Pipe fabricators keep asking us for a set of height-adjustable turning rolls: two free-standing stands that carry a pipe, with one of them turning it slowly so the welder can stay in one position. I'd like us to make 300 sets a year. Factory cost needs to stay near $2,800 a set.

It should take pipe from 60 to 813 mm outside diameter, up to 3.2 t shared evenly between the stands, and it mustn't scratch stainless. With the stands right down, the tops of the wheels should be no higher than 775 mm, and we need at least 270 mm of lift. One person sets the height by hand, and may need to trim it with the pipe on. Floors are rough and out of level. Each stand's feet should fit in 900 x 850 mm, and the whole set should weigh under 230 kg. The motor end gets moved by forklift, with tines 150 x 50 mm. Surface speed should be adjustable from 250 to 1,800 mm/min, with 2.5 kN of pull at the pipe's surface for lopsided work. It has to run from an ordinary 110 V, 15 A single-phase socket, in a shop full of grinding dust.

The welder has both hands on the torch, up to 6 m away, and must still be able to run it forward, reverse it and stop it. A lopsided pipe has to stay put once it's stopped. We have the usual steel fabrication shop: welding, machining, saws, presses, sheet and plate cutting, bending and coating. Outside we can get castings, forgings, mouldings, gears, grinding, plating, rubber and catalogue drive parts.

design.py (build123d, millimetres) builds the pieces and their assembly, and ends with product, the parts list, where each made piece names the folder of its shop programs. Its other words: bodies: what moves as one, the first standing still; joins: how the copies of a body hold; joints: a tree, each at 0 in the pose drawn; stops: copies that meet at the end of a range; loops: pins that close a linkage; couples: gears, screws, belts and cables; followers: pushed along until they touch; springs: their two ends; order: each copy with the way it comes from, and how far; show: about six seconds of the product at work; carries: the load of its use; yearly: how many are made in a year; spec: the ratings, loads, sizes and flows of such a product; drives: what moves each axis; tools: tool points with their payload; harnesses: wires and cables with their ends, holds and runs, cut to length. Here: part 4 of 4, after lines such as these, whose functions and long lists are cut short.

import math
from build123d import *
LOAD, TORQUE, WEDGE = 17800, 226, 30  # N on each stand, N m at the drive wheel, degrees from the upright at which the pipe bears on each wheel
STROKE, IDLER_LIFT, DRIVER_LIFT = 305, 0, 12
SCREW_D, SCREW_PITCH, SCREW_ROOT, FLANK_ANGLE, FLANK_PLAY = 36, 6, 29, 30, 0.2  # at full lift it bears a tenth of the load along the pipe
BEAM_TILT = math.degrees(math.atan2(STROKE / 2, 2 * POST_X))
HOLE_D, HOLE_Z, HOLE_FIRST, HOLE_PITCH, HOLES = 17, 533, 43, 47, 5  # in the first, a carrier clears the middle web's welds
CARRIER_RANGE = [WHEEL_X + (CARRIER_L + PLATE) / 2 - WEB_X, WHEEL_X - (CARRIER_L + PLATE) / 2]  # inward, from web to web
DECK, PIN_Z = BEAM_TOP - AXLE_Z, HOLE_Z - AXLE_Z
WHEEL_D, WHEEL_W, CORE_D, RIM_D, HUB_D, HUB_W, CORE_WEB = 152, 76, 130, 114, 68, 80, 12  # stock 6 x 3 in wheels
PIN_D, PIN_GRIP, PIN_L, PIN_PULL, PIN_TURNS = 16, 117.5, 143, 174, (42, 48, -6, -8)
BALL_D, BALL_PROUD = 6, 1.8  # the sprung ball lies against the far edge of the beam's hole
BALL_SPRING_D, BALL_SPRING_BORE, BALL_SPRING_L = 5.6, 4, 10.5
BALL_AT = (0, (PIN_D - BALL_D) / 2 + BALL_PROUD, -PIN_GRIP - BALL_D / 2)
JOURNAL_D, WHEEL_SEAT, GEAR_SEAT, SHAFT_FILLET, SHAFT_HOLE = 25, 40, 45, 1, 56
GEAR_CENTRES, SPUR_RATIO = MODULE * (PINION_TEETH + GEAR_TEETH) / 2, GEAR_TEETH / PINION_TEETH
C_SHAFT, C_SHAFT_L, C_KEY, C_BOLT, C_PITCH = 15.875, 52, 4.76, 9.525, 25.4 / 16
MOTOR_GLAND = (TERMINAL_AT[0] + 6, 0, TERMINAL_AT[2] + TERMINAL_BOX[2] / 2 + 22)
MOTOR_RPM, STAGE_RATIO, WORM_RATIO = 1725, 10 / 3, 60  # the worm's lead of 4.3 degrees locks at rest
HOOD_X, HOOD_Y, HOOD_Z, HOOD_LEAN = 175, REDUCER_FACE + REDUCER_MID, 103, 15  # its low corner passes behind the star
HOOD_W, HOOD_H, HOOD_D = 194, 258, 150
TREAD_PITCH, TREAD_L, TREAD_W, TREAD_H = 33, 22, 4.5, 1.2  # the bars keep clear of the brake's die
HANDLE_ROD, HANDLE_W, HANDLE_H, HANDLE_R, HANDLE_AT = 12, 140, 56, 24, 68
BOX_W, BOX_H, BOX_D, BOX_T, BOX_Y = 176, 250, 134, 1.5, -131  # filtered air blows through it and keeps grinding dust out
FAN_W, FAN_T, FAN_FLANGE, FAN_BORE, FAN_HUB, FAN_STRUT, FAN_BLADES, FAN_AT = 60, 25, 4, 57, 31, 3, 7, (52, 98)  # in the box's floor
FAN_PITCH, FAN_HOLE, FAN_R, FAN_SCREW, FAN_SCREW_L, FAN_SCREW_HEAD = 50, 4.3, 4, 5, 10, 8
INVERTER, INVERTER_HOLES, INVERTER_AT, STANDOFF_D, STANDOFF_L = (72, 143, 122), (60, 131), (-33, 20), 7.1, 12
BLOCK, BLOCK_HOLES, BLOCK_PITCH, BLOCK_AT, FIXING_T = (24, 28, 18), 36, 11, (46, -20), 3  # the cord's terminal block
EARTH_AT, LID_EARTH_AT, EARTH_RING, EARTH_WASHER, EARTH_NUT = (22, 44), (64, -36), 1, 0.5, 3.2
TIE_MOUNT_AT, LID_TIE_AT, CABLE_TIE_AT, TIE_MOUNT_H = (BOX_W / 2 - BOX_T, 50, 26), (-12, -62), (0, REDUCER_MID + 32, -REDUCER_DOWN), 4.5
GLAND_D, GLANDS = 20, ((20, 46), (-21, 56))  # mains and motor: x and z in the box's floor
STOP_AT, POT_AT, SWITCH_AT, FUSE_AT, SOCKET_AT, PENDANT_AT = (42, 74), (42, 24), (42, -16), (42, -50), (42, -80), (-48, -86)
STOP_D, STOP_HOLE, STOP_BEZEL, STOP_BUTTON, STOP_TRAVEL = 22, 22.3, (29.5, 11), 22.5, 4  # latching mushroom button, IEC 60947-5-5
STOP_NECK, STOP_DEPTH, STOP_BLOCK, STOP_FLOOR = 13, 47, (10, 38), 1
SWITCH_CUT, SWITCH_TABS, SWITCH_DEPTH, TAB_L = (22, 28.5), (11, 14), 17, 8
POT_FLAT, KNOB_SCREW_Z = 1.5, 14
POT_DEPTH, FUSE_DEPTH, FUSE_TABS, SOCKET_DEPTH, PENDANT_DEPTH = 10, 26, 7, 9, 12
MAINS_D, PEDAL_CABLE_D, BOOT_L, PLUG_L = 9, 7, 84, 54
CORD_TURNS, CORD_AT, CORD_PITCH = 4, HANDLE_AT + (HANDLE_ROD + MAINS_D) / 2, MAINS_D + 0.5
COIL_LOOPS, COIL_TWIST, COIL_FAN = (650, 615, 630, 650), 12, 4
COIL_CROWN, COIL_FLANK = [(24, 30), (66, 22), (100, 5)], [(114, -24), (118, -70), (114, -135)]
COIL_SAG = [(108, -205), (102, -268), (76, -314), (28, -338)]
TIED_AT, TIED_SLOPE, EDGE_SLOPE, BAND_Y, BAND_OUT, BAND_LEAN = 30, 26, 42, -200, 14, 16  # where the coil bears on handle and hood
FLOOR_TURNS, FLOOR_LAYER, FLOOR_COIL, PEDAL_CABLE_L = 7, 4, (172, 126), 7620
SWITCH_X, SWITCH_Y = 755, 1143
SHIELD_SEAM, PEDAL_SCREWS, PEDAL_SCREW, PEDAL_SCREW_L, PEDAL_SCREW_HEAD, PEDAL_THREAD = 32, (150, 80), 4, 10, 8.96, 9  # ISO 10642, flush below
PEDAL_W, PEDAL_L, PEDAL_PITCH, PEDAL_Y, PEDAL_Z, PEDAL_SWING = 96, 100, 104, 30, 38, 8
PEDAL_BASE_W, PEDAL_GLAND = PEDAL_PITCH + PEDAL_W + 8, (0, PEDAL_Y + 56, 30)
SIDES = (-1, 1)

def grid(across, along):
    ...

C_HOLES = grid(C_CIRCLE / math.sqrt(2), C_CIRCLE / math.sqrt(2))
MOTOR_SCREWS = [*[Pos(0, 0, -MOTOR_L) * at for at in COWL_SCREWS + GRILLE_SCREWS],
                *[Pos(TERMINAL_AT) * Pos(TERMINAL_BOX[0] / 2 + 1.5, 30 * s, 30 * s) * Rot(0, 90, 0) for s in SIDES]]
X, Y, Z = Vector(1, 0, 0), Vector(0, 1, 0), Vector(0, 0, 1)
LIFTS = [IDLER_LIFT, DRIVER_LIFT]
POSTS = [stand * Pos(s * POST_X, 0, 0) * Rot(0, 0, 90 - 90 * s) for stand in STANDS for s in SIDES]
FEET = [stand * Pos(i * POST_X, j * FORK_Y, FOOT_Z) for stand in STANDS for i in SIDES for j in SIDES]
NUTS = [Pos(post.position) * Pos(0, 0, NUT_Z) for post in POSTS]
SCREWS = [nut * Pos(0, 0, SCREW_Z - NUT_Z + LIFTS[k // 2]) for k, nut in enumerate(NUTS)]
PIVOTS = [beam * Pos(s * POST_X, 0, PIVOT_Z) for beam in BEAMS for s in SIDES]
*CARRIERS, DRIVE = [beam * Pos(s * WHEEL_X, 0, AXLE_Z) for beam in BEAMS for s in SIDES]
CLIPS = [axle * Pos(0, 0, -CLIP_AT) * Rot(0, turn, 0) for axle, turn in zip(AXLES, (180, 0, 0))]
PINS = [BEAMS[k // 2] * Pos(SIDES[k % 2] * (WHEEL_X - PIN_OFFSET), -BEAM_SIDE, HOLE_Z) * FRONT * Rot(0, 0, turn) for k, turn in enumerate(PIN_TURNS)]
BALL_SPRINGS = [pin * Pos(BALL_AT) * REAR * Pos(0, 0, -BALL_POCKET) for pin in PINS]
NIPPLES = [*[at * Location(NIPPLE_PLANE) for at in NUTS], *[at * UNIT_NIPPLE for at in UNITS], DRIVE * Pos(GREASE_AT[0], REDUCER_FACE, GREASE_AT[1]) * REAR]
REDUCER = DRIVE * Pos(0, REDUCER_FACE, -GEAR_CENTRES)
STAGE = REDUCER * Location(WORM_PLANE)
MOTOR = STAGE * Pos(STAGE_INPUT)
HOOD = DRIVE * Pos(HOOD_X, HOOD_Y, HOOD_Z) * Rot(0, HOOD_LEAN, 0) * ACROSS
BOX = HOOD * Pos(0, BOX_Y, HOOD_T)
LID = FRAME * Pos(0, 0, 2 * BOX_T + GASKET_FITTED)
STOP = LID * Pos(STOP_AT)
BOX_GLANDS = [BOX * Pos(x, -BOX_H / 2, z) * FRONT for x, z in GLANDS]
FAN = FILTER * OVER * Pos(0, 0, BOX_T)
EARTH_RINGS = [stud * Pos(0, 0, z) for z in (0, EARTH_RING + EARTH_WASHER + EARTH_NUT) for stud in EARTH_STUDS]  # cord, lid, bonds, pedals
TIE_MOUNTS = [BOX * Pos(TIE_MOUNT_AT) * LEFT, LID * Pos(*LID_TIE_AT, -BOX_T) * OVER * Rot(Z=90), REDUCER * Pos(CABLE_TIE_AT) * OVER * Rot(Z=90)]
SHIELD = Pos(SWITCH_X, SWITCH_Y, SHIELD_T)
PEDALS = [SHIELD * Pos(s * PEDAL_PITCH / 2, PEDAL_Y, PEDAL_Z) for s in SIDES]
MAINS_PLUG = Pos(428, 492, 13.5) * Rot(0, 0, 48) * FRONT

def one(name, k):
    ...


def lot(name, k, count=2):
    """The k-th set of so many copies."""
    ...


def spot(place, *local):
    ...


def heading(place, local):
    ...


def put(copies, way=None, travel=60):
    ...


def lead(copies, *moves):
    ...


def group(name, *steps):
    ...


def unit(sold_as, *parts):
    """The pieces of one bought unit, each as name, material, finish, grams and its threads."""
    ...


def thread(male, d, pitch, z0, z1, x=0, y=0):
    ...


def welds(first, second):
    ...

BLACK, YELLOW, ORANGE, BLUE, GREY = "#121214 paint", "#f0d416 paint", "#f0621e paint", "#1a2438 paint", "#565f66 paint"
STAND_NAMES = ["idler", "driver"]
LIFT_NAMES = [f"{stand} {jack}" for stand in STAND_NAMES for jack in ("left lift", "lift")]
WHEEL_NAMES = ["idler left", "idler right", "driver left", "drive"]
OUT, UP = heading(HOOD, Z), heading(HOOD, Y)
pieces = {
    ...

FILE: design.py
    **unit("induction motor NEMA 56C, 0.37 kW, 1725 rpm, 230 V three-phase, fan-cooled, with spring-applied 4 N m brake, 115 V 20 W with rectifier",
           ("Motor case", "steel", GREY, 9400, *[thread(False, C_BOLT, C_PITCH, 0, -15, *at) for at in C_HOLES]),
           ("Motor cowl", "steel", GREY, 400), ("Motor shaft", "steel C45", "blackened steel", 640), ("Motor screw", "steel", "zinc steel", 1.5)),
    **unit("frequency inverter 0.37 kW, 115 V single-phase in, 230 V 2.4 A out, two-channel safe torque off, relay 250 V 2 A, 24 V 150 mA out, 72 x 143 x 122",
           ("Inverter", "PC-ABS V0", "dark grey plastic", 1000)),
    **unit("axial fan 60 x 60 x 25, 24 V 2 W, 38 m3/h", ("Fan frame", "PBT-GF30", "black plastic", 38), ("Fan rotor", "PBT-GF30", "black plastic", 26)),
    **unit("finger guard for a 60 x 60 fan, plastic", ("Fan guard", "ABS", "black plastic", 5)),
    **unit("fan filter 60 x 60: finger guard, washable 30 ppi mat and clip-on cover",
           ("Filter guard", "ABS", "black plastic", 5), ("Filter mat", "foam", "black rubber", 0.5), ("Filter cover", "ABS", "black plastic", 5)),
    **unit("self-tapping fan screw 5 x 10, countersunk", ("Fan screw", "steel", "zinc steel", 1.4, thread(True, FAN_SCREW, -1.6, -1.5, -FAN_SCREW_L))),
    **unit("emergency stop button 22 mm, red 40 mm mushroom, latching, 2 NC, IP65",
           ("Stop button body", "PA6", "black plastic", 12, thread(True, STOP_D, 1.5, 0, -STOP_NECK)), ("Stop button", "PC", "#c4161c plastic", 12),
           ("Stop button nut", "PA6", "grey plastic", 2, thread(False, STOP_D, 1.5, 0, 6)), ("Stop button contacts", "PA6", "grey plastic", 30)),
    **unit("screw terminal block, 2 poles, 4 mm2, 25 A 300 V, with fixing lugs", ("Terminal block", "PA6", "grey plastic", 20)),
    **unit("toothed lock washer DIN 6797 A 4.3", ("Earth washer", "spring steel", "zinc steel", 0.1)),
    **unit("self-adhesive cable tie mount 19 x 19, nylon", ("Tie mount", "PA6", "black plastic", 1)),
    **unit("cable gland M20 x 1.5, cable 7 to 13 mm, nylon, IP68", ("Gland", "PA6", "black plastic", 13, thread(True, GLAND_D, 1.5, 0, -8))),
    **unit("gland locknut M20 x 1.5, nylon", ("Gland nut", "PA6", "black plastic", 2, thread(False, GLAND_D, 1.5, 0, 6))),
    **unit("rotary potentiometer 24 mm, 5k linear, M8, flatted shaft",
           ("Potentiometer", "steel", "zinc steel", 20, thread(True, 8, 0.75, -BOX_T, 6.5)), ("Potentiometer shaft", "brass", "nickel", 6)),
    **unit("fluted knob 25 x 17 for a 6 shaft, tapped M4",
           ("Speed knob", "ABS", "black plastic", 8, {"male": False, "d": 4, "pitch": 0.7, "from": [0, 3, KNOB_SCREW_Z], "to": [0, 12, KNOB_SCREW_Z]})),
    **unit("panel nut M8 x 0.75", ("Potentiometer nut", "brass", "nickel", 1.5, thread(False, 8, 0.75, 0, 2.5))),
    **unit("snap-in mains rocker switch, two poles, 20 A 125 V, 6.3 tabs, IP65", ("Power switch", "PA6", "black plastic", 12), ("Power rocker", "PA6", "black plastic", 3)),
    **unit("panel fuse holder M12 with 5 x 20 fuse, 10 A slow, 250 V, 4.8 tabs, sealed cap", ("Fuse holder", "bakelite", "black plastic", 8, thread(True, 12, 1, 0, -12))),
    **unit("panel nut M12 x 1", ("Fuse holder nut", "PA6", "black plastic", 1, thread(False, 12, 1, 0, 4))),
    **unit("metal panel socket M16, 4 pins, 125 V, 5 A", ("Pedal socket", "zinc", "nickel", 12, thread(True, 16, 1, -BOX_T, 10))),
    **unit("panel nut M16 x 1", ("Pedal socket nut", "brass", "nickel", 1.5, thread(False, 16, 1, 0, 2.5))),
    **unit("metal cable plug M16, 4 contacts, 5 A, with boot", ("Pedal plug", "zinc", "nickel", 23, thread(False, 16, 1, 3, 10)), ("Plug boot", "PVC", "black plastic", 10)),
    **unit("metal panel socket M24, 19 pins, with bridging cap", ("Pendant socket", "aluminium", "dark grey paint", 35, thread(True, 24, 1, 0, -12))),
    **unit("panel nut M24 x 1", ("Pendant socket nut", "brass", "nickel", 5, thread(False, 24, 1, 0, 3))),
    **unit("NEMA mains plug 5-15P, 125 V, 15 A", ("Mains plug", "PVC", "black plastic", 25), ("Plug blades", "brass", "brass", 7)),
    **unit("double foot switch, momentary, sprung pedals, 15 A 250 V, 208 x 136",
           ("Pedal base", "aluminium", BLACK, 620, *[thread(False, PEDAL_SCREW, 0.7, 0, PEDAL_THREAD, *at) for at in grid(*PEDAL_SCREWS)]),
           ("Contact housing", "aluminium", "aluminium", 320), ("Pedal", "aluminium", "#1c1c1e paint", 110)),
}

bodies = {"bases": []}
joins, joints, stops, loops, couples, followers, springs, order = [], [], [], [], [], [], [], []

# Bases and feet
for k in range(4):
    tube, upright, outward = one("Foot tube", k), one("Post", k), X * SIDES[k % 2]
    joins += welds([tube], [upright, *lot("Gusset", k), *lot("Fork cheek", k, 4)]) + welds([upright], [*lot("Gusset", k), one("Loop tab", k)])
    joins += welds([one("Loop tab", k)], [one("Loop", k)]) + welds([tube], lot("Levelling nut", k))
    joins += [[screw, nut, "glue"] for name in ("Levelling nut", "Levelling locknut")  # low-strength thread locker, so the screw can still be set
              for nut, screw in zip(lot(name, k), lot("Levelling screw", k))]
    order.append(group(f"leg {k + 1}", put(tube), put(lot("Levelling nut", k), Z, 20), put(upright, Z, 80), put(lot("Gusset", k), X, 60),
                       put(lot("Fork cheek", k, 4)[1:3], -X, 20), put(lot("Fork bar", k), X, 20), put(lot("Fork cheek", k, 4)[::3], X, 20),
                       put(one("Loop tab", k), outward), put(one("Loop", k), outward)))
joins += welds(lot("Cross tube", 0), lot("Post", 0)) + welds(["Canister tube-1"], lot("Post", 1)) + welds(lot("Pocket tie", 0), lot("Fork pocket", 0))
joins += [[nut, "Canister tube-1", "stake"] for nut in lot("Rivet nut", 0)]
joins += welds(["Fork pocket-1"], ["Post-3"]) + welds(["Fork pocket-2"], ["Post-4"])
stand_steps = [
    [put("@leg 1"), put(lot("Cross tube", 0), X), put("@leg 2", X)],
    [put("@leg 3"), put(["Canister tube-1", "Fork pocket-1"], X), put(lot("Pocket tie", 0), X), put("Fork pocket-2", X), put("@leg 4", X),
     put(lot("Rivet nut", 0), -Z, 20), put(["Canister-1", "Canister cap-1"], -Y), put(lot("Canister washer", 0), -Z, 15), put(lot("Canister bolt", 0), -Z, 25)],
]
for k, at in enumerate(FEET):
    foot = f"foot {k + 1}"
    bodies[foot] = [one("Foot pad", k), *lot("Foot lug", k)]
    joins += welds([one("Foot pad", k)], lot("Foot lug", k)) + welds([one("Fork bar", k)], lot("Fork cheek", k))
    joints.append({"name": foot, "type": "hinge", "on": "bases", "moves": foot, "at": spot(at), "axis": X, "slack": True})
    order.append(group(foot, put(one("Foot pad", k)), put(lot("Foot lug", k), Z)))
    stand_steps[k // 4] += [put(f"@{foot}", -Z, 80), put(one("Foot bolt", k), -X, 105), put(one("Foot nut", k), X, 30),
                            put(one("Levelling locknut", k), Z, 20), put(one("Levelling screw", k), Z, 160)]

# Jacks
for k, at in enumerate(NUTS):
    nut, cross = f"star nut {k + 1}", heading(POSTS[k], Y)
    arms = one("Star", k) if k < 2 else one("Short star", k - 2)
    lower_race, upper_race = lot("Thrust washer", k)
    bodies[nut] = [one("Height nut", k), arms, one("Grease nipple", k), upper_race]
    bodies[f"screw {k + 1}"] = [*[one(name, k) for name in ("Height screw", "Guide sleeve", "Screw eye", "Eye pin", "Beam pin", "Rear beam pin")],
                                *lot("Spring pin", k), *lot("Beam pin washer", k)]
    joins += welds([one("Height nut", k)], [arms])
    joins += [[piece, one("Height screw", k), "press"] for piece in (one("Screw eye", k), one("Eye pin", k), *lot("Spring pin", k))]
    joins += [[one(pin, k), one("Screw eye", k), "glue"] for pin in ("Beam pin", "Rear beam pin")]  # thread locker, as the beam rocks on them
    joins += [[screw, one("Post cap", k), "glue"] for screw in lot("Dog screw", k)]  # thread locker, as they clamp nothing
    order += [group(nut, put(one("Height nut", k)), put(arms, Z, 20), put(one("Grease nipple", k), heading(at, Y), 10)),
              group(f"jack {k + 1}", put(one("Height screw", k)), put(one("Screw eye", k), Z), put(one("Eye pin", k), X),
                    {**put(f"@{nut}", -Z, 450), "lead": SCREW_PITCH, "at": spot(at)},
                    put([upper_race, one("Thrust bearing", k), lower_race], -Z, 400), put(one("Post cap", k), -Z, 400), put(one("Guide bush", k), -Z, 400),
                    *[put(screw, cross * s, 12) for screw, s in zip(lot("Dog screw", k), SIDES)],
                    put(one("Guide sleeve", k), -Z), put(lot("Spring pin", k), heading(SCREWS[k], Y), 40))]
    stand_steps[k // 2] += [put(f"@jack {k + 1}", Z, 380), *[put(screw, cross * s, 15) for screw, s in zip(lot("Cap set screw", k), SIDES)]]

# Beams
for k, (stand, lift) in enumerate(zip(STAND_NAMES, LIFTS)):
    beam, plates = f"{stand} beam", [one("Beam plate", k), one("Rear beam plate", k)]
    across = [*lot("Beam web", k), one("Middle web", k), *lot("Beam grip", k)]
    bodies[beam] = [*plates, *across, one("Rating plate", k), *lot("Beam rail", k), *lot("Rating plate screw", k)]
    joins += welds(plates, across) + [[plate, rail, "weld"] for plate, rail in zip(plates, lot("Beam rail", k))]
    tilt, halfway = f"{stand} tilt", {f"{stand} lift": STROKE / 2 - lift}
    for n, after in enumerate((halfway, {tilt: 0}), 2 * k):  # both nuts wound alike lift the beam; one by itself tilts it on its pins
        nut, raised = f"star nut {n + 1}", LIFT_NAMES[n]
        joints += [{"name": raised, "type": "slide", "on": "bases", "moves": f"screw {n + 1}", "at": spot(NUTS[n]), "axis": Z, "range": [-lift, STROKE - lift],
                    "after": after, "holds_by": [one("Height screw", n), one("Height nut", n)]},
                   {"name": nut, "type": "hinge", "on": "bases", "moves": nut, "at": spot(NUTS[n]), "axis": Z,
                    "range": [360 * (lift - STROKE) / SCREW_PITCH, 360 * lift / SCREW_PITCH]}]
        stops += [{"joint": raised, "at": -lift, "between": [one("Screw eye", n), one("Height nut", n)]},
                  {"joint": raised, "at": STROKE - lift, "between": [one("Guide sleeve", n), one("Guide bush", n)]}]
        couples.append({"follows": nut, "drive": raised, "ratio": -360 / SCREW_PITCH, "between": [one("Height nut", n), one("Height screw", n)]})
    joints.append({"name": tilt, "type": "hinge", "on": f"screw {2 * k + 2}", "moves": beam, "at": spot(PIVOTS[2 * k + 1]), "axis": Y,
                   "range": [-BEAM_TILT, BEAM_TILT], "after": halfway, "holds_by": [one("Beam pin", 2 * k), plates[0]]})  # it lies on the left jack's pin
    loops.append({"type": "slot", "between": [beam, f"screw {2 * k + 1}"], "at": spot(PIVOTS[2 * k]), "axis": Y, "along": X})
    order.append(group(beam, put(plates[0]), put(across, Y), put(plates[1], Y), put(lot("Beam rail", k), Z),
                       put(one("Rating plate", k), Y), put(lot("Rating plate screw", k), Y, 10)))
    washers = lot("Beam pin washer", k, 4)
    stand_steps[k] += [put(f"@{beam}", Z), put(washers[::2], -Y, 25), put(lot("Beam pin", k), -Y), put(washers[1::2], Y, 25), put(lot("Rear beam pin", k), Y)]

# Idler wheels
for k, at in enumerate(CARRIERS):
    carrier, wheel = f"{WHEEL_NAMES[k]} carrier", f"{WHEEL_NAMES[k]} wheel"
    cheeks, outers, inners = [one("Rear carrier cheek", k), one("Carrier cheek", k)], lot("Wheel bearing outer", k), lot("Wheel bearing inner", k)
    bodies[carrier] = [*cheeks, *lot("Carrier end", k), *lot("Runner", k), *inners, *lot("Wheel spacer", k), one("Bearing sleeve", k), one("Axle", k), one("R-clip", k)]
    bodies[wheel] = [one("Wheel core", k), one("Idler tread", k), *outers]
    joins += welds(cheeks, lot("Carrier end", k)) + [[cheek, bar, "weld"] for cheek, bar in zip(cheeks, lot("Runner", k))]
    joins.append([one("R-clip", k), one("Axle", k), "clamp"])
    joints.append({"name": wheel, "type": "hinge", "on": carrier, "moves": wheel, "at": spot(at), "axis": Y})
    order.append(group(carrier, put(cheeks[0]), put(lot("Carrier end", k), -Y), put(cheeks[1], -Y), *[put(bar, Y * -s) for bar, s in zip(lot("Runner", k), SIDES)],
                       put([*bodies[wheel], *inners, one("Bearing sleeve", k)], Z, 120), put(lot("Wheel spacer", k), Z, 100),
                       put(one("Axle", k), -Y, 120), put(one("R-clip", k), heading(CLIPS[k], -X), 60)))

# Drive
drive_plates = ["Drive front cheek-1", "Drive rear cheek-1", "Reducer plate-1", "Gear shield-1", "Case runner-1"]
housings = ["Front bearing housing-1", "Rear bearing housing-1"]
bodies["drive carrier"] = [
    *drive_plates, *housings, *lot("Grease nipple", 0, len(NIPPLES))[len(NUTS):],
    *[one(name, 0) for name in (
        "Drive runner", "Runner lip", "Keeper", "Keeper bolt", "Gear pan", "Gear guard", "Bearing cover",
        "Reducer case", "Stage case", "Motor case", "Motor cowl", "Hood bracket", "Hood rib", "Hood", "Hood top", "Hood handle",
        "Control box", "Box frame", "Lid gasket", "Box lid", "Inverter", "Terminal block", "Potentiometer", "Potentiometer nut", "Power switch",
        "Fuse holder", "Fuse holder nut", "Stop button body", "Stop button nut", "Stop button contacts",
        "Pedal socket", "Pedal socket nut", "Pedal plug", "Plug boot", "Pendant socket", "Pendant socket nut",
        "Fan frame", "Fan guard", "Filter guard", "Filter mat", "Filter cover")],
    *[copy for name in ("Drive end", "Drive bearing outer", "Bracket bolt", "Box side", "Earth stud", "Terminal stud", "Terminal nut", "Gland", "Gland nut")
      for copy in lot(name, 0)],
    *[copy for name in ("Oil plug", "Tie mount") for copy in lot(name, 0, 3)],
    *[copy for name in ("Cheek liner", "Guard screw", "Pan screw", "Bearing bolt", "Reducer bolt", "Hood stud", "Hood nut", "Inverter standoff",
                        "Inverter screw", "Earth washer", "Earth nut") for copy in lot(name, 0, 4)],
    *[copy for name in ("Flange bolt", "Clinch nut", "Lid screw", "Fan screw") for copy in lot(name, 0, 8)], *lot("Motor screw", 0, len(MOTOR_SCREWS)),
]
bodies.update({
    "drive wheel": ["Drive shaft-1", "Drive core-1", "Drive tread-1", "Wheel key-1", "Gear key-1", "Wheel gear-1", "Gear set screw-1",
                    *lot("Drive bearing inner", 0), *lot("Bearing grub screw", 0, 4)],
    "pinion": ["Reducer output-1", "Pinion-1", "Gear set screw-2"],
    "worm": ["Reducer worm-1", "Stage output-1"],
    "motor": ["Motor shaft-1", "Stage input-1"],
    "fan": ["Fan rotor-1"],
    "speed knob": ["Speed knob-1", "Knob screw-1", "Potentiometer shaft-1"],
    "power rocker": ["Power rocker-1"],
    "stop button": ["Stop button-1"],
    "forward pedal": ["Pedal-1"],
    "reverse pedal": ["Pedal-2"],
})
joins += welds(lot("Drive end", 0), drive_plates) + welds(["Drive runner-1"], ["Drive front cheek-1", "Runner lip-1"])
joins += welds(["Case runner-1"], ["Drive rear cheek-1", "Reducer plate-1"])
joins += welds(["Hood rib-1"], ["Hood bracket-1", "Hood-1"]) + welds(["Hood top-1"], ["Hood-1", "Hood handle-1"]) + welds(lot("Hood stud", 0, 4), ["Hood-1"])
joins += welds(["Control box-1", "Box frame-1"], lot("Box side", 0)) + welds(["Control box-1"], ["Box frame-1"]) + welds(["Pedal guard-1"], ["Guard floor-1"])
joins += [["Power switch-1", "Box lid-1", "snap"], ["Earth stud-2", "Box lid-1", "press"],
          ["Tie mount-1", "Box side-2", "glue"], ["Tie mount-2", "Box lid-1", "glue"], ["Tie mount-3", "Reducer case-1", "glue"],
          ["Lid gasket-1", "Box frame-1", "glue"], ["Drive core-1", "Drive shaft-1", "press"]]
joins += [[liner, cheek, "glue"] for k, cheek in enumerate(drive_plates[:2])  # etched on the back, and bonded with epoxy to masked steel
          for liner in lot("Cheek liner", k)]
joins += [[screw, host, "glue"] for screws, host in (  # medium-strength thread locker, where the drive shakes or reverses
    (lot("Bearing bolt", 0), "Drive front cheek-1"), (lot("Bearing bolt", 1) + lot("Reducer bolt", 0, 4), "Reducer plate-1"), (["Keeper bolt-1"], "Keeper-1"),
    (lot("Flange bolt", 0, 4), "Stage case-1"), (lot("Flange bolt", 1, 4), "Motor case-1"), (lot("Bracket bolt", 0), "Reducer case-1"),
    (["Gear set screw-1"], "Wheel gear-1"), (["Gear set screw-2"], "Pinion-1")) for screw in screws]
box_studs = [*lot("Inverter standoff", 0, 4), *lot("Terminal stud", 0), "Earth stud-1"]
joins += [[stud, "Control box-1", "press"] for stud in box_studs] + [[nut, "Box frame-1", "press"] for nut in lot("Clinch nut", 0, 8)]
joints += [
    *[{"name": name, "type": "hinge", "on": "drive carrier", "moves": name, "at": spot(at), "axis": axis}
      for name, at, axis in (("drive wheel", DRIVE, Y), ("pinion", REDUCER, Y), ("worm", STAGE, X), ("motor", MOTOR, X), ("fan", FAN, UP))],
    {"name": "speed knob", "type": "hinge", "on": "drive carrier", "moves": "speed knob", "at": spot(LID, POT_AT), "axis": OUT, "range": [-150, 150],
     "holds_by": ["Potentiometer shaft-1", "Potentiometer-1"]},
    {"name": "power rocker", "type": "hinge", "on": "drive carrier", "moves": "power rocker", "at": spot(LID, SWITCH_AT), "axis": Y, "range": [0, 20],
     "holds_by": ["Power rocker-1", "Power switch-1"]},
    {"name": "stop button", "type": "slide", "on": "drive carrier", "moves": "stop button", "at": spot(STOP), "axis": -OUT, "range": [0, STOP_TRAVEL],
     "holds_by": ["Stop button-1", "Stop button body-1"]},
    *[{"name": name, "type": "hinge", "on": "bases", "moves": name, "at": spot(at), "axis": X, "range": [0, PEDAL_SWING], "holds_by": [bodies[name][0], "Pedal base-1"]}
      for name, at in zip(("forward pedal", "reverse pedal"), PEDALS)],
]
couples += [
    {"follows": "pinion", "drive": "drive wheel", "ratio": -SPUR_RATIO, "between": ["Pinion-1", "Wheel gear-1"]},
    {"follows": "worm", "drive": "pinion", "ratio": WORM_RATIO, "between": ["Reducer worm-1", "Reducer output-1"], "unit": True},
    {"follows": "motor", "drive": "worm", "ratio": STAGE_RATIO, "between": ["Stage input-1", "Stage output-1"], "unit": True},
]
order += [
    group("keyed shaft", put("Drive shaft-1"), put(["Wheel key-1", "Gear key-1"], Z, 10)),
    group("reducer", put(["Reducer case-1", "Reducer output-1", "Reducer worm-1", *lot("Oil plug", 0, 3)]), put("Pinion-1", -Y), put("Gear set screw-2", Z, 15),
          put("Tie mount-3", -Z, 20)),
    group("drive carrier", put("Drive rear cheek-1"), put("Case runner-1", Y), put("Drive end-1", -X), put("Drive end-2", X), put("Gear shield-1", Y),
          put("Reducer plate-1", Y), put("Drive front cheek-1", -Y), put("Drive runner-1", -Y), put("Runner lip-1", -Y),
          put(lot("Cheek liner", 0, 4), -Z, 90),
          put("Wheel gear-1", Z, 130), put(["Drive core-1", "Drive tread-1"], Z, 140), put("@keyed shaft", Y, 240),
          *[step for k, s in enumerate(SIDES) for step in (
              put([housings[k], one("Drive bearing outer", k), one("Drive bearing inner", k), *lot("Bearing grub screw", k)], Y * s, 40),
              put(lot("Bearing bolt", k), Y * s, 28))],
          put("Bearing cover-1", Y, 15),
          *[put(one("Grease nipple", k), heading(NIPPLES[k], Z), 10) for k in range(len(NUTS), len(NIPPLES))],
          put("Gear set screw-1", Z), put("@reducer", Y, 80), lead(lot("Reducer bolt", 0, 4), Y * 20.3, -Z * 210),
          put("Gear pan-1", -Z), put(lot("Pan screw", 0, 4), -Z, 12),
          put("Gear guard-1", Z, 110), put(lot("Guard screw", 0), -X, 12), put(lot("Guard screw", 1), X, 12)),
    group("hood mount", put("Hood bracket-1"), put("Hood rib-1", Z)),
    group("hood", put("Hood-1"), put(lot("Hood stud", 0, 4), OUT), put("Hood top-1", UP), put("Hood handle-1", UP), put("@hood mount", -OUT)),
    group("fan", put(["Fan frame-1", "Fan rotor-1"]), put("Fan guard-1", UP, 12), put(lot("Fan screw", 1, 4), UP, 12)),
    group("box frame", put("Box frame-1"), put(lot("Clinch nut", 0, 8), -OUT, 10)),
    group("control box", put("Control box-1"), put(box_studs, -OUT, 20), put("Box side-1", -Y), put("Box side-2", Y), put("@box frame", OUT),
          put("Lid gasket-1", OUT, 20), put("Tie mount-1", -Y, 30), put(lot("Gland", 0), -UP, 12),
          lead(lot("Gland nut", 0), UP * 22, -Y * 6, OUT * 130),
          lead("@fan", UP * 22, -Y * 15, OUT * 80), put("Filter guard-1", -UP, 12), put(lot("Fan screw", 0, 4), -UP, 12),
          put("Filter mat-1", -UP, 12), put("Filter cover-1", -UP, 12)),
    group("lid", put("Box lid-1"), put("Earth stud-2", OUT, 15), *[put(one(name, k), -OUT, 15) for k in (1, 3) for name in ("Earth washer", "Earth nut")],
          put(["Potentiometer-1", "Potentiometer shaft-1"], -OUT, 30), put("Potentiometer nut-1", OUT, 30), put("Speed knob-1", OUT, 20),
          put("Knob screw-1", UP, 15), put(["Power switch-1", "Power rocker-1"], OUT, 25), put(["Fuse holder-1", "Pendant socket-1"], OUT, 40),
          put(["Fuse holder nut-1", "Pendant socket nut-1"], -OUT, 40), put("Pedal socket-1", -OUT, 15), put("Pedal socket nut-1", OUT, 15),
          put(["Stop button body-1", "Stop button-1"], OUT, 20), put("Stop button nut-1", -OUT, 20),
          put("Stop button contacts-1", -OUT, 20), put("Tie mount-2", -OUT, 20)),
    group("foot switch", put("Guard floor-1"), put("Pedal guard-1", Z), put(["Pedal base-1", "Contact housing-1", *lot("Pedal", 0)], -Y, 170),
          put(lot("Pedal screw", 0, 4), -Z, 15)),
]

# Carriers on their beams
for k, name in enumerate(WHEEL_NAMES):
    carrier, pin, ball, beam = f"{name} carrier", f"{name} pin", f"{name} ball", f"{STAND_NAMES[k // 2]} beam"
    bodies[pin], bodies[ball] = [one("Locating pin", k), one("Pin handle", k), one("Detent spring", k)], [one("Detent ball", k)]
    joints += [{"name": pin, "type": "slide", "on": carrier, "moves": pin, "at": spot(PINS[k]), "axis": -Y, "range": [0, PIN_PULL],
                "holds_by": [one("Detent ball", k), one("Rear beam plate", k // 2)], "comes_out": True},
               {"name": ball, "type": "slide", "on": pin, "moves": ball, "at": spot(PINS[k], BALL_AT), "axis": heading(PINS[k], -Y), "range": [0, BALL_PROUD]},
               {"name": carrier, "type": "slide", "on": beam, "moves": carrier, "at": spot([*CARRIERS, DRIVE][k], 0, 0, DECK), "axis": X * -SIDES[k % 2],
                "range": CARRIER_RANGE, "after": {pin: PIN_PULL},
                **({"lifts_off": True} if k < 3 else {})}]
    cheeks = ["Drive rear cheek-1", "Drive front cheek-1"] if name == "drive" else [one("Rear carrier cheek", k), one("Carrier cheek", k)]
    ends = lot("Drive end", 0) if name == "drive" else lot("Carrier end", k)
    stops += [{"joint": carrier, "at": at, "between": [plate, web]}
              for at, plate, web in zip(CARRIER_RANGE, ends[::-SIDES[k % 2]], (one("Beam web", k), one("Middle web", k // 2)))]
    followers.append({"joint": ball, "between": [*bodies[ball], one("Rear beam plate", k // 2), *cheeks, one("Beam plate", k // 2)], "toward": -1})
    springs.append({"copy": one("Detent spring", k), "from": [pin, spot(BALL_SPRINGS[k])], "to": [ball, spot(BALL_SPRINGS[k], 0, 0, BALL_SPRING_L)]})
    stand_steps[k // 2] += [put(f"@{carrier}", Z, 130)]
    if name == "drive":
        stand_steps[1] += [put("Keeper-1", X, 130), put("Keeper bolt-1", -Y, 20)]
    stand_steps[k // 2] += [put(bodies[pin] + bodies[ball], -Y, PIN_PULL)]

flange_steps = [lead(one("Flange bolt", k), X * 23, Z * math.copysign(220 if y < 0 else 60, -y)) for k, (_, y) in enumerate(2 * C_HOLES)]
stand_steps[1] += [
    put(["Stage case-1", "Stage output-1", "Stage input-1"], -X), *flange_steps[:4],
    put(["Motor case-1", "Motor cowl-1", "Motor shaft-1", *lot("Motor screw", 0, len(MOTOR_SCREWS))], -X), *flange_steps[4:],
    put("@hood", Z), put(lot("Bracket bolt", 0), Z, 25), put("@control box", OUT, 150), put(lot("Hood nut", 0, 4), OUT, 150),
    put(["Inverter-1", "Terminal block-1", "Earth washer-1"], OUT, 150), put([*lot("Inverter screw", 0, 4), *lot("Terminal nut", 0), "Earth nut-1"], OUT, 150),
    put("Earth washer-3", OUT, 150), put("Earth nut-3", OUT, 150),
    put("@lid", OUT), put(lot("Lid screw", 0, 8), OUT, 30), put(["Pedal plug-1", "Plug boot-1"], OUT, 20),
]
order += [*[group(stand, *steps) for stand, steps in zip(STAND_NAMES, stand_steps)],
          put("@driver"), put("@idler", -Y), put("@foot switch", X), put(["Mains plug-1", "Plug blades-1"], X)]


# Wiring

def end(copy, by, place, local, out, **more):
    return {"on": copy, "by": by, "at": spot(place, *local), "out": heading(place, out), **more}


def gland_hold(k):
    return {"by": one("Gland", k), "at": spot(BOX_GLANDS[k], 0, 0, 10), "along": UP}


def in_box(*points):
    return [spot(BOX, *point) for point in points]


def on_motor(*points):
    return [spot(MOTOR, *point) for point in points]


def pins(at, pitches, depth):
    return {str(k + 1): spot(LID * Pos(at), *pin, -depth) for k, pin in enumerate(grid(*pitches))}


def earth_ring(k, turn=0):
    return end(one("Earth stud", k % 2), "ring M4", EARTH_RINGS[k] * Rot(Z=turn), (0, 0, BOX_T + EARTH_WASHER), -Y, row=heading(EARTH_RINGS[k], Z))


def block_end(side):
    return end("Terminal block-1", "ferrule", BOX * Pos(*BLOCK_AT, BOX_T), (0, side * BLOCK[1] / 2, BLOCK[2] / 2), Y * side, row=Y, pitch=BLOCK_PITCH)


def stop_end(side):
    return end("Stop button contacts-1", "ferrule", STOP, (0, side * STOP_BLOCK[1] / 2, 8 - STOP_DEPTH), Y * side, row=Y, pitch=STOP_BLOCK[0])


def mount_tie(k, along):
    return {"tie": one("Tie mount", k), "at": spot(TIE_MOUNTS[k], 0, 0, TIE_MOUNT_H + 5), "along": along}


def hanging(k, side, outline):
    """Part of the k-th turn of cord from the handle, up the hood's far side (1) or down its near side (-1)."""
    def out(x, y):
        return CORD_AT + CORD_PITCH * k - min(y, 0) * math.tan(math.radians(HOOD_LEAN + COIL_TWIST * x / HOOD_W))

    return [spot(HOOD, side * x, y, out(side * x, y)) for x, y in outline[::-side]]


def handle_tie(side):
    return {"tie": "Hood handle-1", "at": spot(HOOD, side * HANDLE_W / 2, TIED_AT, CORD_AT), "along": heading(HOOD * Rot(0, 0, -TIED_SLOPE * side), X)}


def turn_holds(k):
    z = CORD_AT + CORD_PITCH * k
    edge = HOOD * Pos(HOOD_W / 2, 0, z) * Rot(0, COIL_FAN * (1 - k), -EDGE_SLOPE) * Pos(0, MAINS_D / 2 + 0.8)
    band = HOOD * Pos(-(HOOD_W + MAINS_D) / 2 - TREAD_H, BAND_Y, z + BAND_OUT) * Rot(-BAND_LEAN, 0, 0)
    return {f"far {k}": {"by": "tape", "on": "Hood top-1", "at": spot(edge), "along": heading(edge, X)},
            f"near {k}": {"by": "tape", "on": "Hood-1", "at": spot(band), "along": heading(band, Y)}}


def floor_turns():
    """The pedals' cable round their guard: three turns outward on top, four back inward on the floor."""
    points = []
    for angle in range(360 * FLOOR_TURNS, 40, -20):
        turn, sin, cos = angle / 360, math.sin(math.radians(angle)), math.cos(math.radians(angle))
        grown, risen = (PEDAL_CABLE_D + 1) * min(turn, 2 * FLOOR_LAYER - turn), (PEDAL_CABLE_D + 1) * (turn > FLOOR_LAYER)
        points.append(spot(Pos(SWITCH_X, SWITCH_Y), (FLOOR_COIL[0] + grown) * sin, (FLOOR_COIL[1] + grown) * cos, PEDAL_CABLE_D / 2 + risen))
    return points


MAINS_RUN = [
    "gland", 475, *[spot(HOOD, *p) for p in ((22, -303, 56), (34, -316, 90), (60, -296, 138), (90, -250, 172), (112, -190, 186))],
    *hanging(CORD_TURNS, 1, COIL_FLANK),
    *[step for k in range(CORD_TURNS, 0, -1) for step in (
        f"far {k}", 422, *hanging(k, 1, COIL_CROWN[:-1]), *hanging(k, -1, COIL_CROWN + COIL_FLANK),
        f"near {k}", COIL_LOOPS[k - 1], *hanging(k, -1, COIL_SAG[1:]), *hanging(k - 1, 1, COIL_FLANK + COIL_SAG))],
    "far 0", 145, "near 0", 1512, *hanging(0, -1, COIL_CROWN[-1:] + COIL_FLANK),
    [470, 920, 520], [448, 926, 450], [432, 936, 385], [430, 938, 305],  # it falls behind the beam's nose and not over it
    [454, 925, 205], [508, 914, 103], [574, 888, 32],
    *[[x, y, MAINS_D / 2] for x, y in ((640, 839), (702, 748), (748, 602), (733, 488), (665, 412), (575, 392))], "plug"]
MOTOR_RUN = [  # it is tied under the reducer, away from the stars, and its spare length hangs round the motor
    "inverter", 91, "gland", 200, *on_motor((38, -18, 355), (20, 2, 325), (-8, 0, 275)),
    "reducer", 1500, *on_motor((-40, -8, 165), (-66, -14, 112), (-68, -32, 66), (-40, -50, 44), (15, -58, 42), (70, -72, 40), (118, -88, 32), (142, -94, 0),
                               (122, -92, -30), (65, -84, -24), (0, -78, -20), (-66, -50, -22), (-94, 11, -22), (-90, 90, -20), (-48, 145, -16),
                               (20, 150, -4), (62, 105, 16), (66, 40, 24), (56, -25, 24), (0, -58, 24), (-56, -30, 25), (-70, 30, 28), (-50, 80, 32),
                               (0, 100, 38), (60, 92, 42), (94, 60, 46), (98, 24, 42), (98, 2, 16)), "motor"]
PEDAL_WAY = [[658, 1072, 455], [705, 1078, 391], [745, 1085, 305], [804, 1100, 226], [870, 1135, 172], [922, 1180, 130], [920, 1252, 70], [868, 1287, 26],
             *floor_turns(), spot(SHIELD, 85, 102, 12), spot(SHIELD, 35, 124, 26)]
TERMINALS = BOX * Pos(*INVERTER_AT, STANDOFF_L) * Pos(0, -(INVERTER[1] - 25) / 2)  # the inverter's underside
LIVE, NEUTRAL, EARTH = "AWG16 black 600 V", "AWG16 white 600 V", "AWG16 green-yellow 600 V"

# Supply: 110 V single phase, 15 A, from the plug by the terminal block through a 10 A fuse and a two-pole switch; the inverter draws 8 A at most, the brake 0.2 A.
# Earth: the cord's core lies first on the box's stud, under a nut of its own, and is cut longest; a second nut holds the bonds to
# inverter and motor, and to lid and pedals. Toothed washers under the rings bite the masked sheet; serrated nuts bond the hood.
# Fan: the inverter's 24 V, 80 mA, whenever it is switched on. 15 m3/h pass filter, box and side slots, and the 28 W warm them by 6 K.
# Motor: 230 V three-phase, 1.8 A, from the inverter's U, V and W by the motor cable; 6 to 60 Hz give 206 to 2060 mm/min.
# Brake: the supply's 110 V, 0.2 A, by the same cable; the live passes the inverter's relay, which is linked to its live terminal.
# The inverter's torque limit is the wheel's peak: the worm reducer then gives 152 N m of its 160, and 116 at the rated torque.
# Pedals: the inverter's 24 V, 10 mA, back to its forward and reverse inputs by the pedal socket and cable; both are hold-to-run.
# Stop: when the pedal is let go the inverter slows the motor to rest and its relay sets the brake; worm and brake hold the work.
# Either safe-torque-off input also drops the relay, and so sets the brake. The latching stop button opens both
# safe-torque-off inputs, whatever the pedals ask, and the inverter stays locked until it is switched off and on.
# Speed: the inverter's 10 V across the potentiometer, whose wiper goes to its analogue input.
# Pendant socket: the same two inputs, a second analogue input, and both stop channels (7 to 8, 9 to 10), which its cap bridges.
# Service: the lid is soldered on the bench, and both its bundles have a loop that lets it lie beside the hood.
harnesses = [
    {"name": "Mains cord", "after": "Inverter screw-1",
     "ends": {"plug": end("Mains plug-1", "mould", MAINS_PLUG, (0, 0, PLUG_L), Z),
              "jacket": {"by": "strip", "at": spot(BOX_GLANDS[0], 0, 0, -20), "along": UP, "body": "drive carrier"},
              "block": block_end(-1), "earth": earth_ring(0)},
     "holds": {"gland": gland_hold(0), "fork": {"at": spot(BOX_GLANDS[0], 0, 0, -35), "along": UP},
               "near 0": handle_tie(-1), "far 0": handle_tie(1),
               **{name: hold for k in range(1, CORD_TURNS + 1) for name, hold in turn_holds(k).items()}},
     "runs": [MAINS_RUN, ["gland", 30, "jacket", 15, "fork", 80, "block"], ["fork", 145, "earth"]],
     "cables": [{"kind": "3x2.5 cable", "d": MAINS_D, "from": "plug", "to": "jacket",
                 "cores": [["L", "1", "1", "black", 8], ["N", "2", "2", "white", 8], ["PE", "3", "3", "green-yellow", 0]]}],
     "wires": [["L", "jacket.1", "block.1", "2.5 mm2 black", 8], ["N", "jacket.2", "block.2", "2.5 mm2 white", 8], ["PE", "jacket.3", "earth.1", "2.5 mm2 green-yellow"]]},
    {"name": "Power", "after": "Inverter screw-1",
     "ends": {"block": block_end(1), "bond": earth_ring(2, 60), "lid": earth_ring(1),
              "fuse": end("Fuse holder-1", "spade 4.8", LID, (*FUSE_AT, -FUSE_DEPTH), -Z, row=UP, pitch=FUSE_TABS),
              "switch": end("Power switch-1", "spade 6.3", LID, (*SWITCH_AT, -SWITCH_DEPTH), -Z, pins=pins(SWITCH_AT, SWITCH_TABS, SWITCH_DEPTH)),
              "inverter": end("Inverter-1", "ferrule", TERMINALS, (12, 0, 72), -Y, row=Y, pitch=8)},
     "holds": {"wall": mount_tie(0, UP), "fork": {"at": spot(BOX, 42, 5, 66), "along": UP}},
     "runs": [["block", 65, "wall"], ["bond", 62, "wall"], ["inverter", 195, *in_box((0, -66, 82), (22, -40, 66), (60, 5, 40)), "wall"],
              {"via": ["wall", 240, *in_box((76, 92, 26), (50, 112, 30), (20, 98, 38), (16, 62, 50), (34, 34, 62)), "fork"], "cover": "braid"},
              ["fork", 52, "switch"], ["fork", 75, "fuse"], ["fork", 135, *in_box((62, -22, 80), (72, 5, 105)), "lid"]],
     "wires": [["L", "block.1", "fuse.1", "AWG14 black 600 V", 8], ["L fused", "fuse.2", "switch.1", LIVE, 8], ["L switched", "switch.2", "inverter.1", LIVE, 8],
               ["N", "block.2", "switch.3", NEUTRAL, 8], ["N switched", "switch.4", "inverter.2", NEUTRAL, 8],
               ["PE", "bond.1", "inverter.3", EARTH], ["PE", "bond.1", "lid.1", EARTH]]},
    {"name": "Fan lead", "after": "Inverter screw-1",
     "ends": {"inverter": end("Inverter-1", "ferrule", TERMINALS, (20, 0, 96), -Y, row=Y, pitch=3.8),
              "fan": end("Fan frame-1", "lead", FAN, (-FAN_W / 2, 0, FAN_T - FAN_FLANGE / 2), -X)},
     "runs": [{"via": ["inverter", 85, "fan"], "cover": "sleeve"}],
     "wires": [["+24V", "inverter.1", "fan.1", "AWG24 red", 0.08], ["0V", "inverter.2", "fan.2", "AWG24 black", 0.08]]},
    {"name": "Motor cable", "after": "Inverter screw-1",
     "ends": {"inverter": end("Inverter-1", "ferrule", TERMINALS, (12, 0, GLANDS[1][1] - STANDOFF_L), -Y, row=Y, pitch=4.8),
              "motor": end("Motor case-1", "lead", MOTOR, MOTOR_GLAND, Z)},  # it goes on through the gland to the motor's terminals
     "holds": {"gland": gland_hold(1), "reducer": mount_tie(2, X)},
     "runs": [MOTOR_RUN],
     "cables": [{"kind": "6x1.5 cable", "d": MAINS_D, "from": "inverter", "to": "motor",
                 "cores": [["U", "1", "1", "black", 1.8], ["V", "2", "2", "white", 1.8], ["W", "3", "3", "red", 1.8], ["PE", "4", "4", "green-yellow", 0],
                           ["BRAKE L", "5", "5", "brown", 0.2], ["BRAKE N", "6", "6", "blue", 0.2]]}]},

    {"name": "Controls", "after": "Inverter screw-1",
     "ends": {"inverter": end("Inverter-1", "ferrule", TERMINALS, (-8, 0, 96), -Y, row=Y, pitch=3.8),
              "speed": end("Potentiometer-1", "solder", LID, (*POT_AT, -BOX_T - POT_DEPTH), -Z, row=UP, pitch=7),
              "pedals": end("Pedal socket-1", "solder", LID, (*SOCKET_AT, -SOCKET_DEPTH), -Z, pins=pins(SOCKET_AT, (6, 6), SOCKET_DEPTH)),
              "pendant": end("Pendant socket-1", "solder", LID, (*PENDANT_AT, -PENDANT_DEPTH), -Z,
                             pins={str(k + 1): spot(LID * Pos(PENDANT_AT) * Rot(Z=36 * k), 8, 0, -PENDANT_DEPTH) for k in range(10)}),
              "feed": stop_end(-1), "stop": stop_end(1), "earth": earth_ring(3, 180)},
     "holds": {"lid": mount_tie(1, Y), "fork": {"at": spot(BOX, 16, 0, 118), "along": UP}},
     "runs": [{"via": ["inverter", 320, *in_box((-46, -66, 96), (-54, -68, 68), (-58, -68, 40), (-64, -88, 22), (-70, -108, 40), (-76, -105, 75),
                                                (-76, -84, 104), (-64, -62, 124)), "lid"], "cover": "braid"},
              ["lid", 80, *in_box((22, -72, 108)), "pedals"], ["lid", 130, *in_box((8, -84, 114), (-24, -98, 98)), "pendant"], ["pedals", 60, "earth"],
              {"via": ["lid", 80, "fork"], "cover": "sleeve"}, ["fork", 42, "speed"], ["fork", 65, "feed"], ["fork", 160, *in_box((16, 90, 104), (28, 114, 101)), "stop"]],
     "wires": [*[[net, a, b, f"AWG22 {colour} 600 V", 0.01] for net, colour, *ends in (
         ("+24V", "red", "inverter.1", "pedals.1", "pendant.1"), ("FWD", "black", "inverter.2", "pedals.2", "pendant.2"),
         ("REV", "white", "inverter.3", "pedals.3", "pendant.3"), ("+10V", "orange", "inverter.4", "speed.1", "pendant.4"),
         ("AI1", "yellow", "inverter.5", "speed.2"), ("AI2", "violet", "inverter.6", "pendant.5"), ("0V", "blue", "inverter.7", "speed.3", "pendant.6"),
         ("STO 24V", "red", "feed.1", "inverter.8", "feed.2"), ("STOP1", "brown", "stop.1", "pendant.7"), ("STO1", "brown", "pendant.8", "inverter.9"),
         ("STOP2", "grey", "stop.2", "pendant.9"), ("STO2", "grey", "pendant.10", "inverter.10")) for a, b in zip(ends, ends[1:])],
         ["PE", "earth.1", "pedals.4", "AWG18 green-yellow"]]},
    {"name": "Pedal cable",
     "ends": {"plug": end("Pedal socket-1", "M17 4", LID, (*SOCKET_AT, BOOT_L), Z, drawn="Plug boot-1"),
              "pedals": end("Contact housing-1", "lead", SHIELD, PEDAL_GLAND, Y)},
     "runs": [["plug", PEDAL_CABLE_L, *PEDAL_WAY, "pedals"]],
     "cables": [{"kind": "4x0.75 cable", "d": PEDAL_CABLE_D, "from": "plug", "to": "pedals",
                 "cores": [["+24V", "1", "1", "red", 0.02], ["FWD", "2", "2", "black", 0.01], ["REV", "3", "3", "white", 0.01], ["PE", "4", "4", "green-yellow", 0]]}]},
]

TREADS = [*lot("Idler tread", 0, 3), "Drive tread-1"]
WHEEL_LOAD = round(LOAD / 2 / math.cos(math.radians(WEDGE)))  # the pipe lies in the V of two wheels, and spreads their pins with half of this

product = {
    "name": "Pipe welding turning rolls, 4 ton set",
    "yearly": 300,
    "pieces": pieces,
    "bodies": bodies,
    "joins": joins,
    "joints": joints,
    "stops": stops,
    "loops": loops,
    "couples": couples,
    "followers": followers,
    "springs": springs,
    "drives": [{"joint": "drive wheel", "by": ["Motor case-1", "Motor shaft-1"], "rated": TORQUE, "peak": 295,
                "speed": 6 * MOTOR_RPM / STAGE_RATIO / WORM_RATIO / SPUR_RATIO, "brake": True}],
    "tools": [{"on": wheel, "at": spot(at), "payload_kg": 907}  # the pipe rolls on the tread, so its weight acts through the axle
              for wheel, at in zip(TREADS, [*CARRIERS, DRIVE])],
    "carries": [{"on": pair, "newtons": LOAD} for pair in (TREADS[:2], TREADS[2:])],
    "harnesses": harnesses,
    "order": order,
    "show": [
        {"move": {"idler lift": 170, "driver lift": 170 + IDLER_LIFT - DRIVER_LIFT, "idler tilt": 0, "driver tilt": 0}, "seconds": 1.5},
        {"move": {f"{name} pin": PIN_PULL for name in WHEEL_NAMES}, "seconds": 0.5},
        {"move": {f"{name} carrier": 2 * HOLE_PITCH for name in WHEEL_NAMES}, "seconds": 0.8},
        {"move": {f"{name} pin": 0 for name in WHEEL_NAMES}, "seconds": 0.5},
        {"move": {"power rocker": 20, "speed knob": -120, "forward pedal": PEDAL_SWING}, "seconds": 0.3},
        {"move": {f"{name} wheel": 360 for name in WHEEL_NAMES}, "seconds": 3, "steady": True},
    ],
    "spec": {
        "grams": 180000,
        "size": [1350, 1610, 780],
        "volts": 110,
        "watts": 570,
        "loads": [{"joint": "drive wheel", "newton_metres": TORQUE},
                  *[{"on": tread, "newtons": WHEEL_LOAD, "way": heading(at * Rot(Y=-s * angle), -Z), "at": spot(at * Rot(Y=-s * angle), 0, 0, WHEEL_D / 2)}
                    for angle in (WEDGE, 0) for tread, at, s in zip(TREADS[2:], (CARRIERS[2], DRIVE), SIDES)]],  # as the pipe lies, and as it lands
        "work": [{"drive": "motor", "by": "motor", "out": "drive wheel", "newtons": 1000 * TORQUE, "rated": 2050},
                 {"drive": "star nut 1", "by": "arm", "out": "idler left lift", "travel": STROKE, "newtons": LOAD / 2}],
        "mates": [
            ["Motor case-1", "NEMA 56C motor", spot(MOTOR), X], ["Stage case-1", "NEMA 56C input", spot(MOTOR), -X],
            ["Reducer case-1", "NEMA 56C input", spot(STAGE), -X], ["Stage input-1", "keyed hub 5/8 in"], ["Reducer worm-1", "keyed hub 5/8 in"],
            ["Drive shaft-1", f"keyed shaft {WHEEL_SEAT}"], ["Drive core-1", f"keyed hub {WHEEL_SEAT}"],
            ["Drive shaft-1", f"keyed shaft {GEAR_SEAT}"], ["Wheel gear-1", f"keyed hub {GEAR_SEAT}"], ["Pinion-1", f"keyed hub {JOURNAL_D}"],
        ],
    },
}
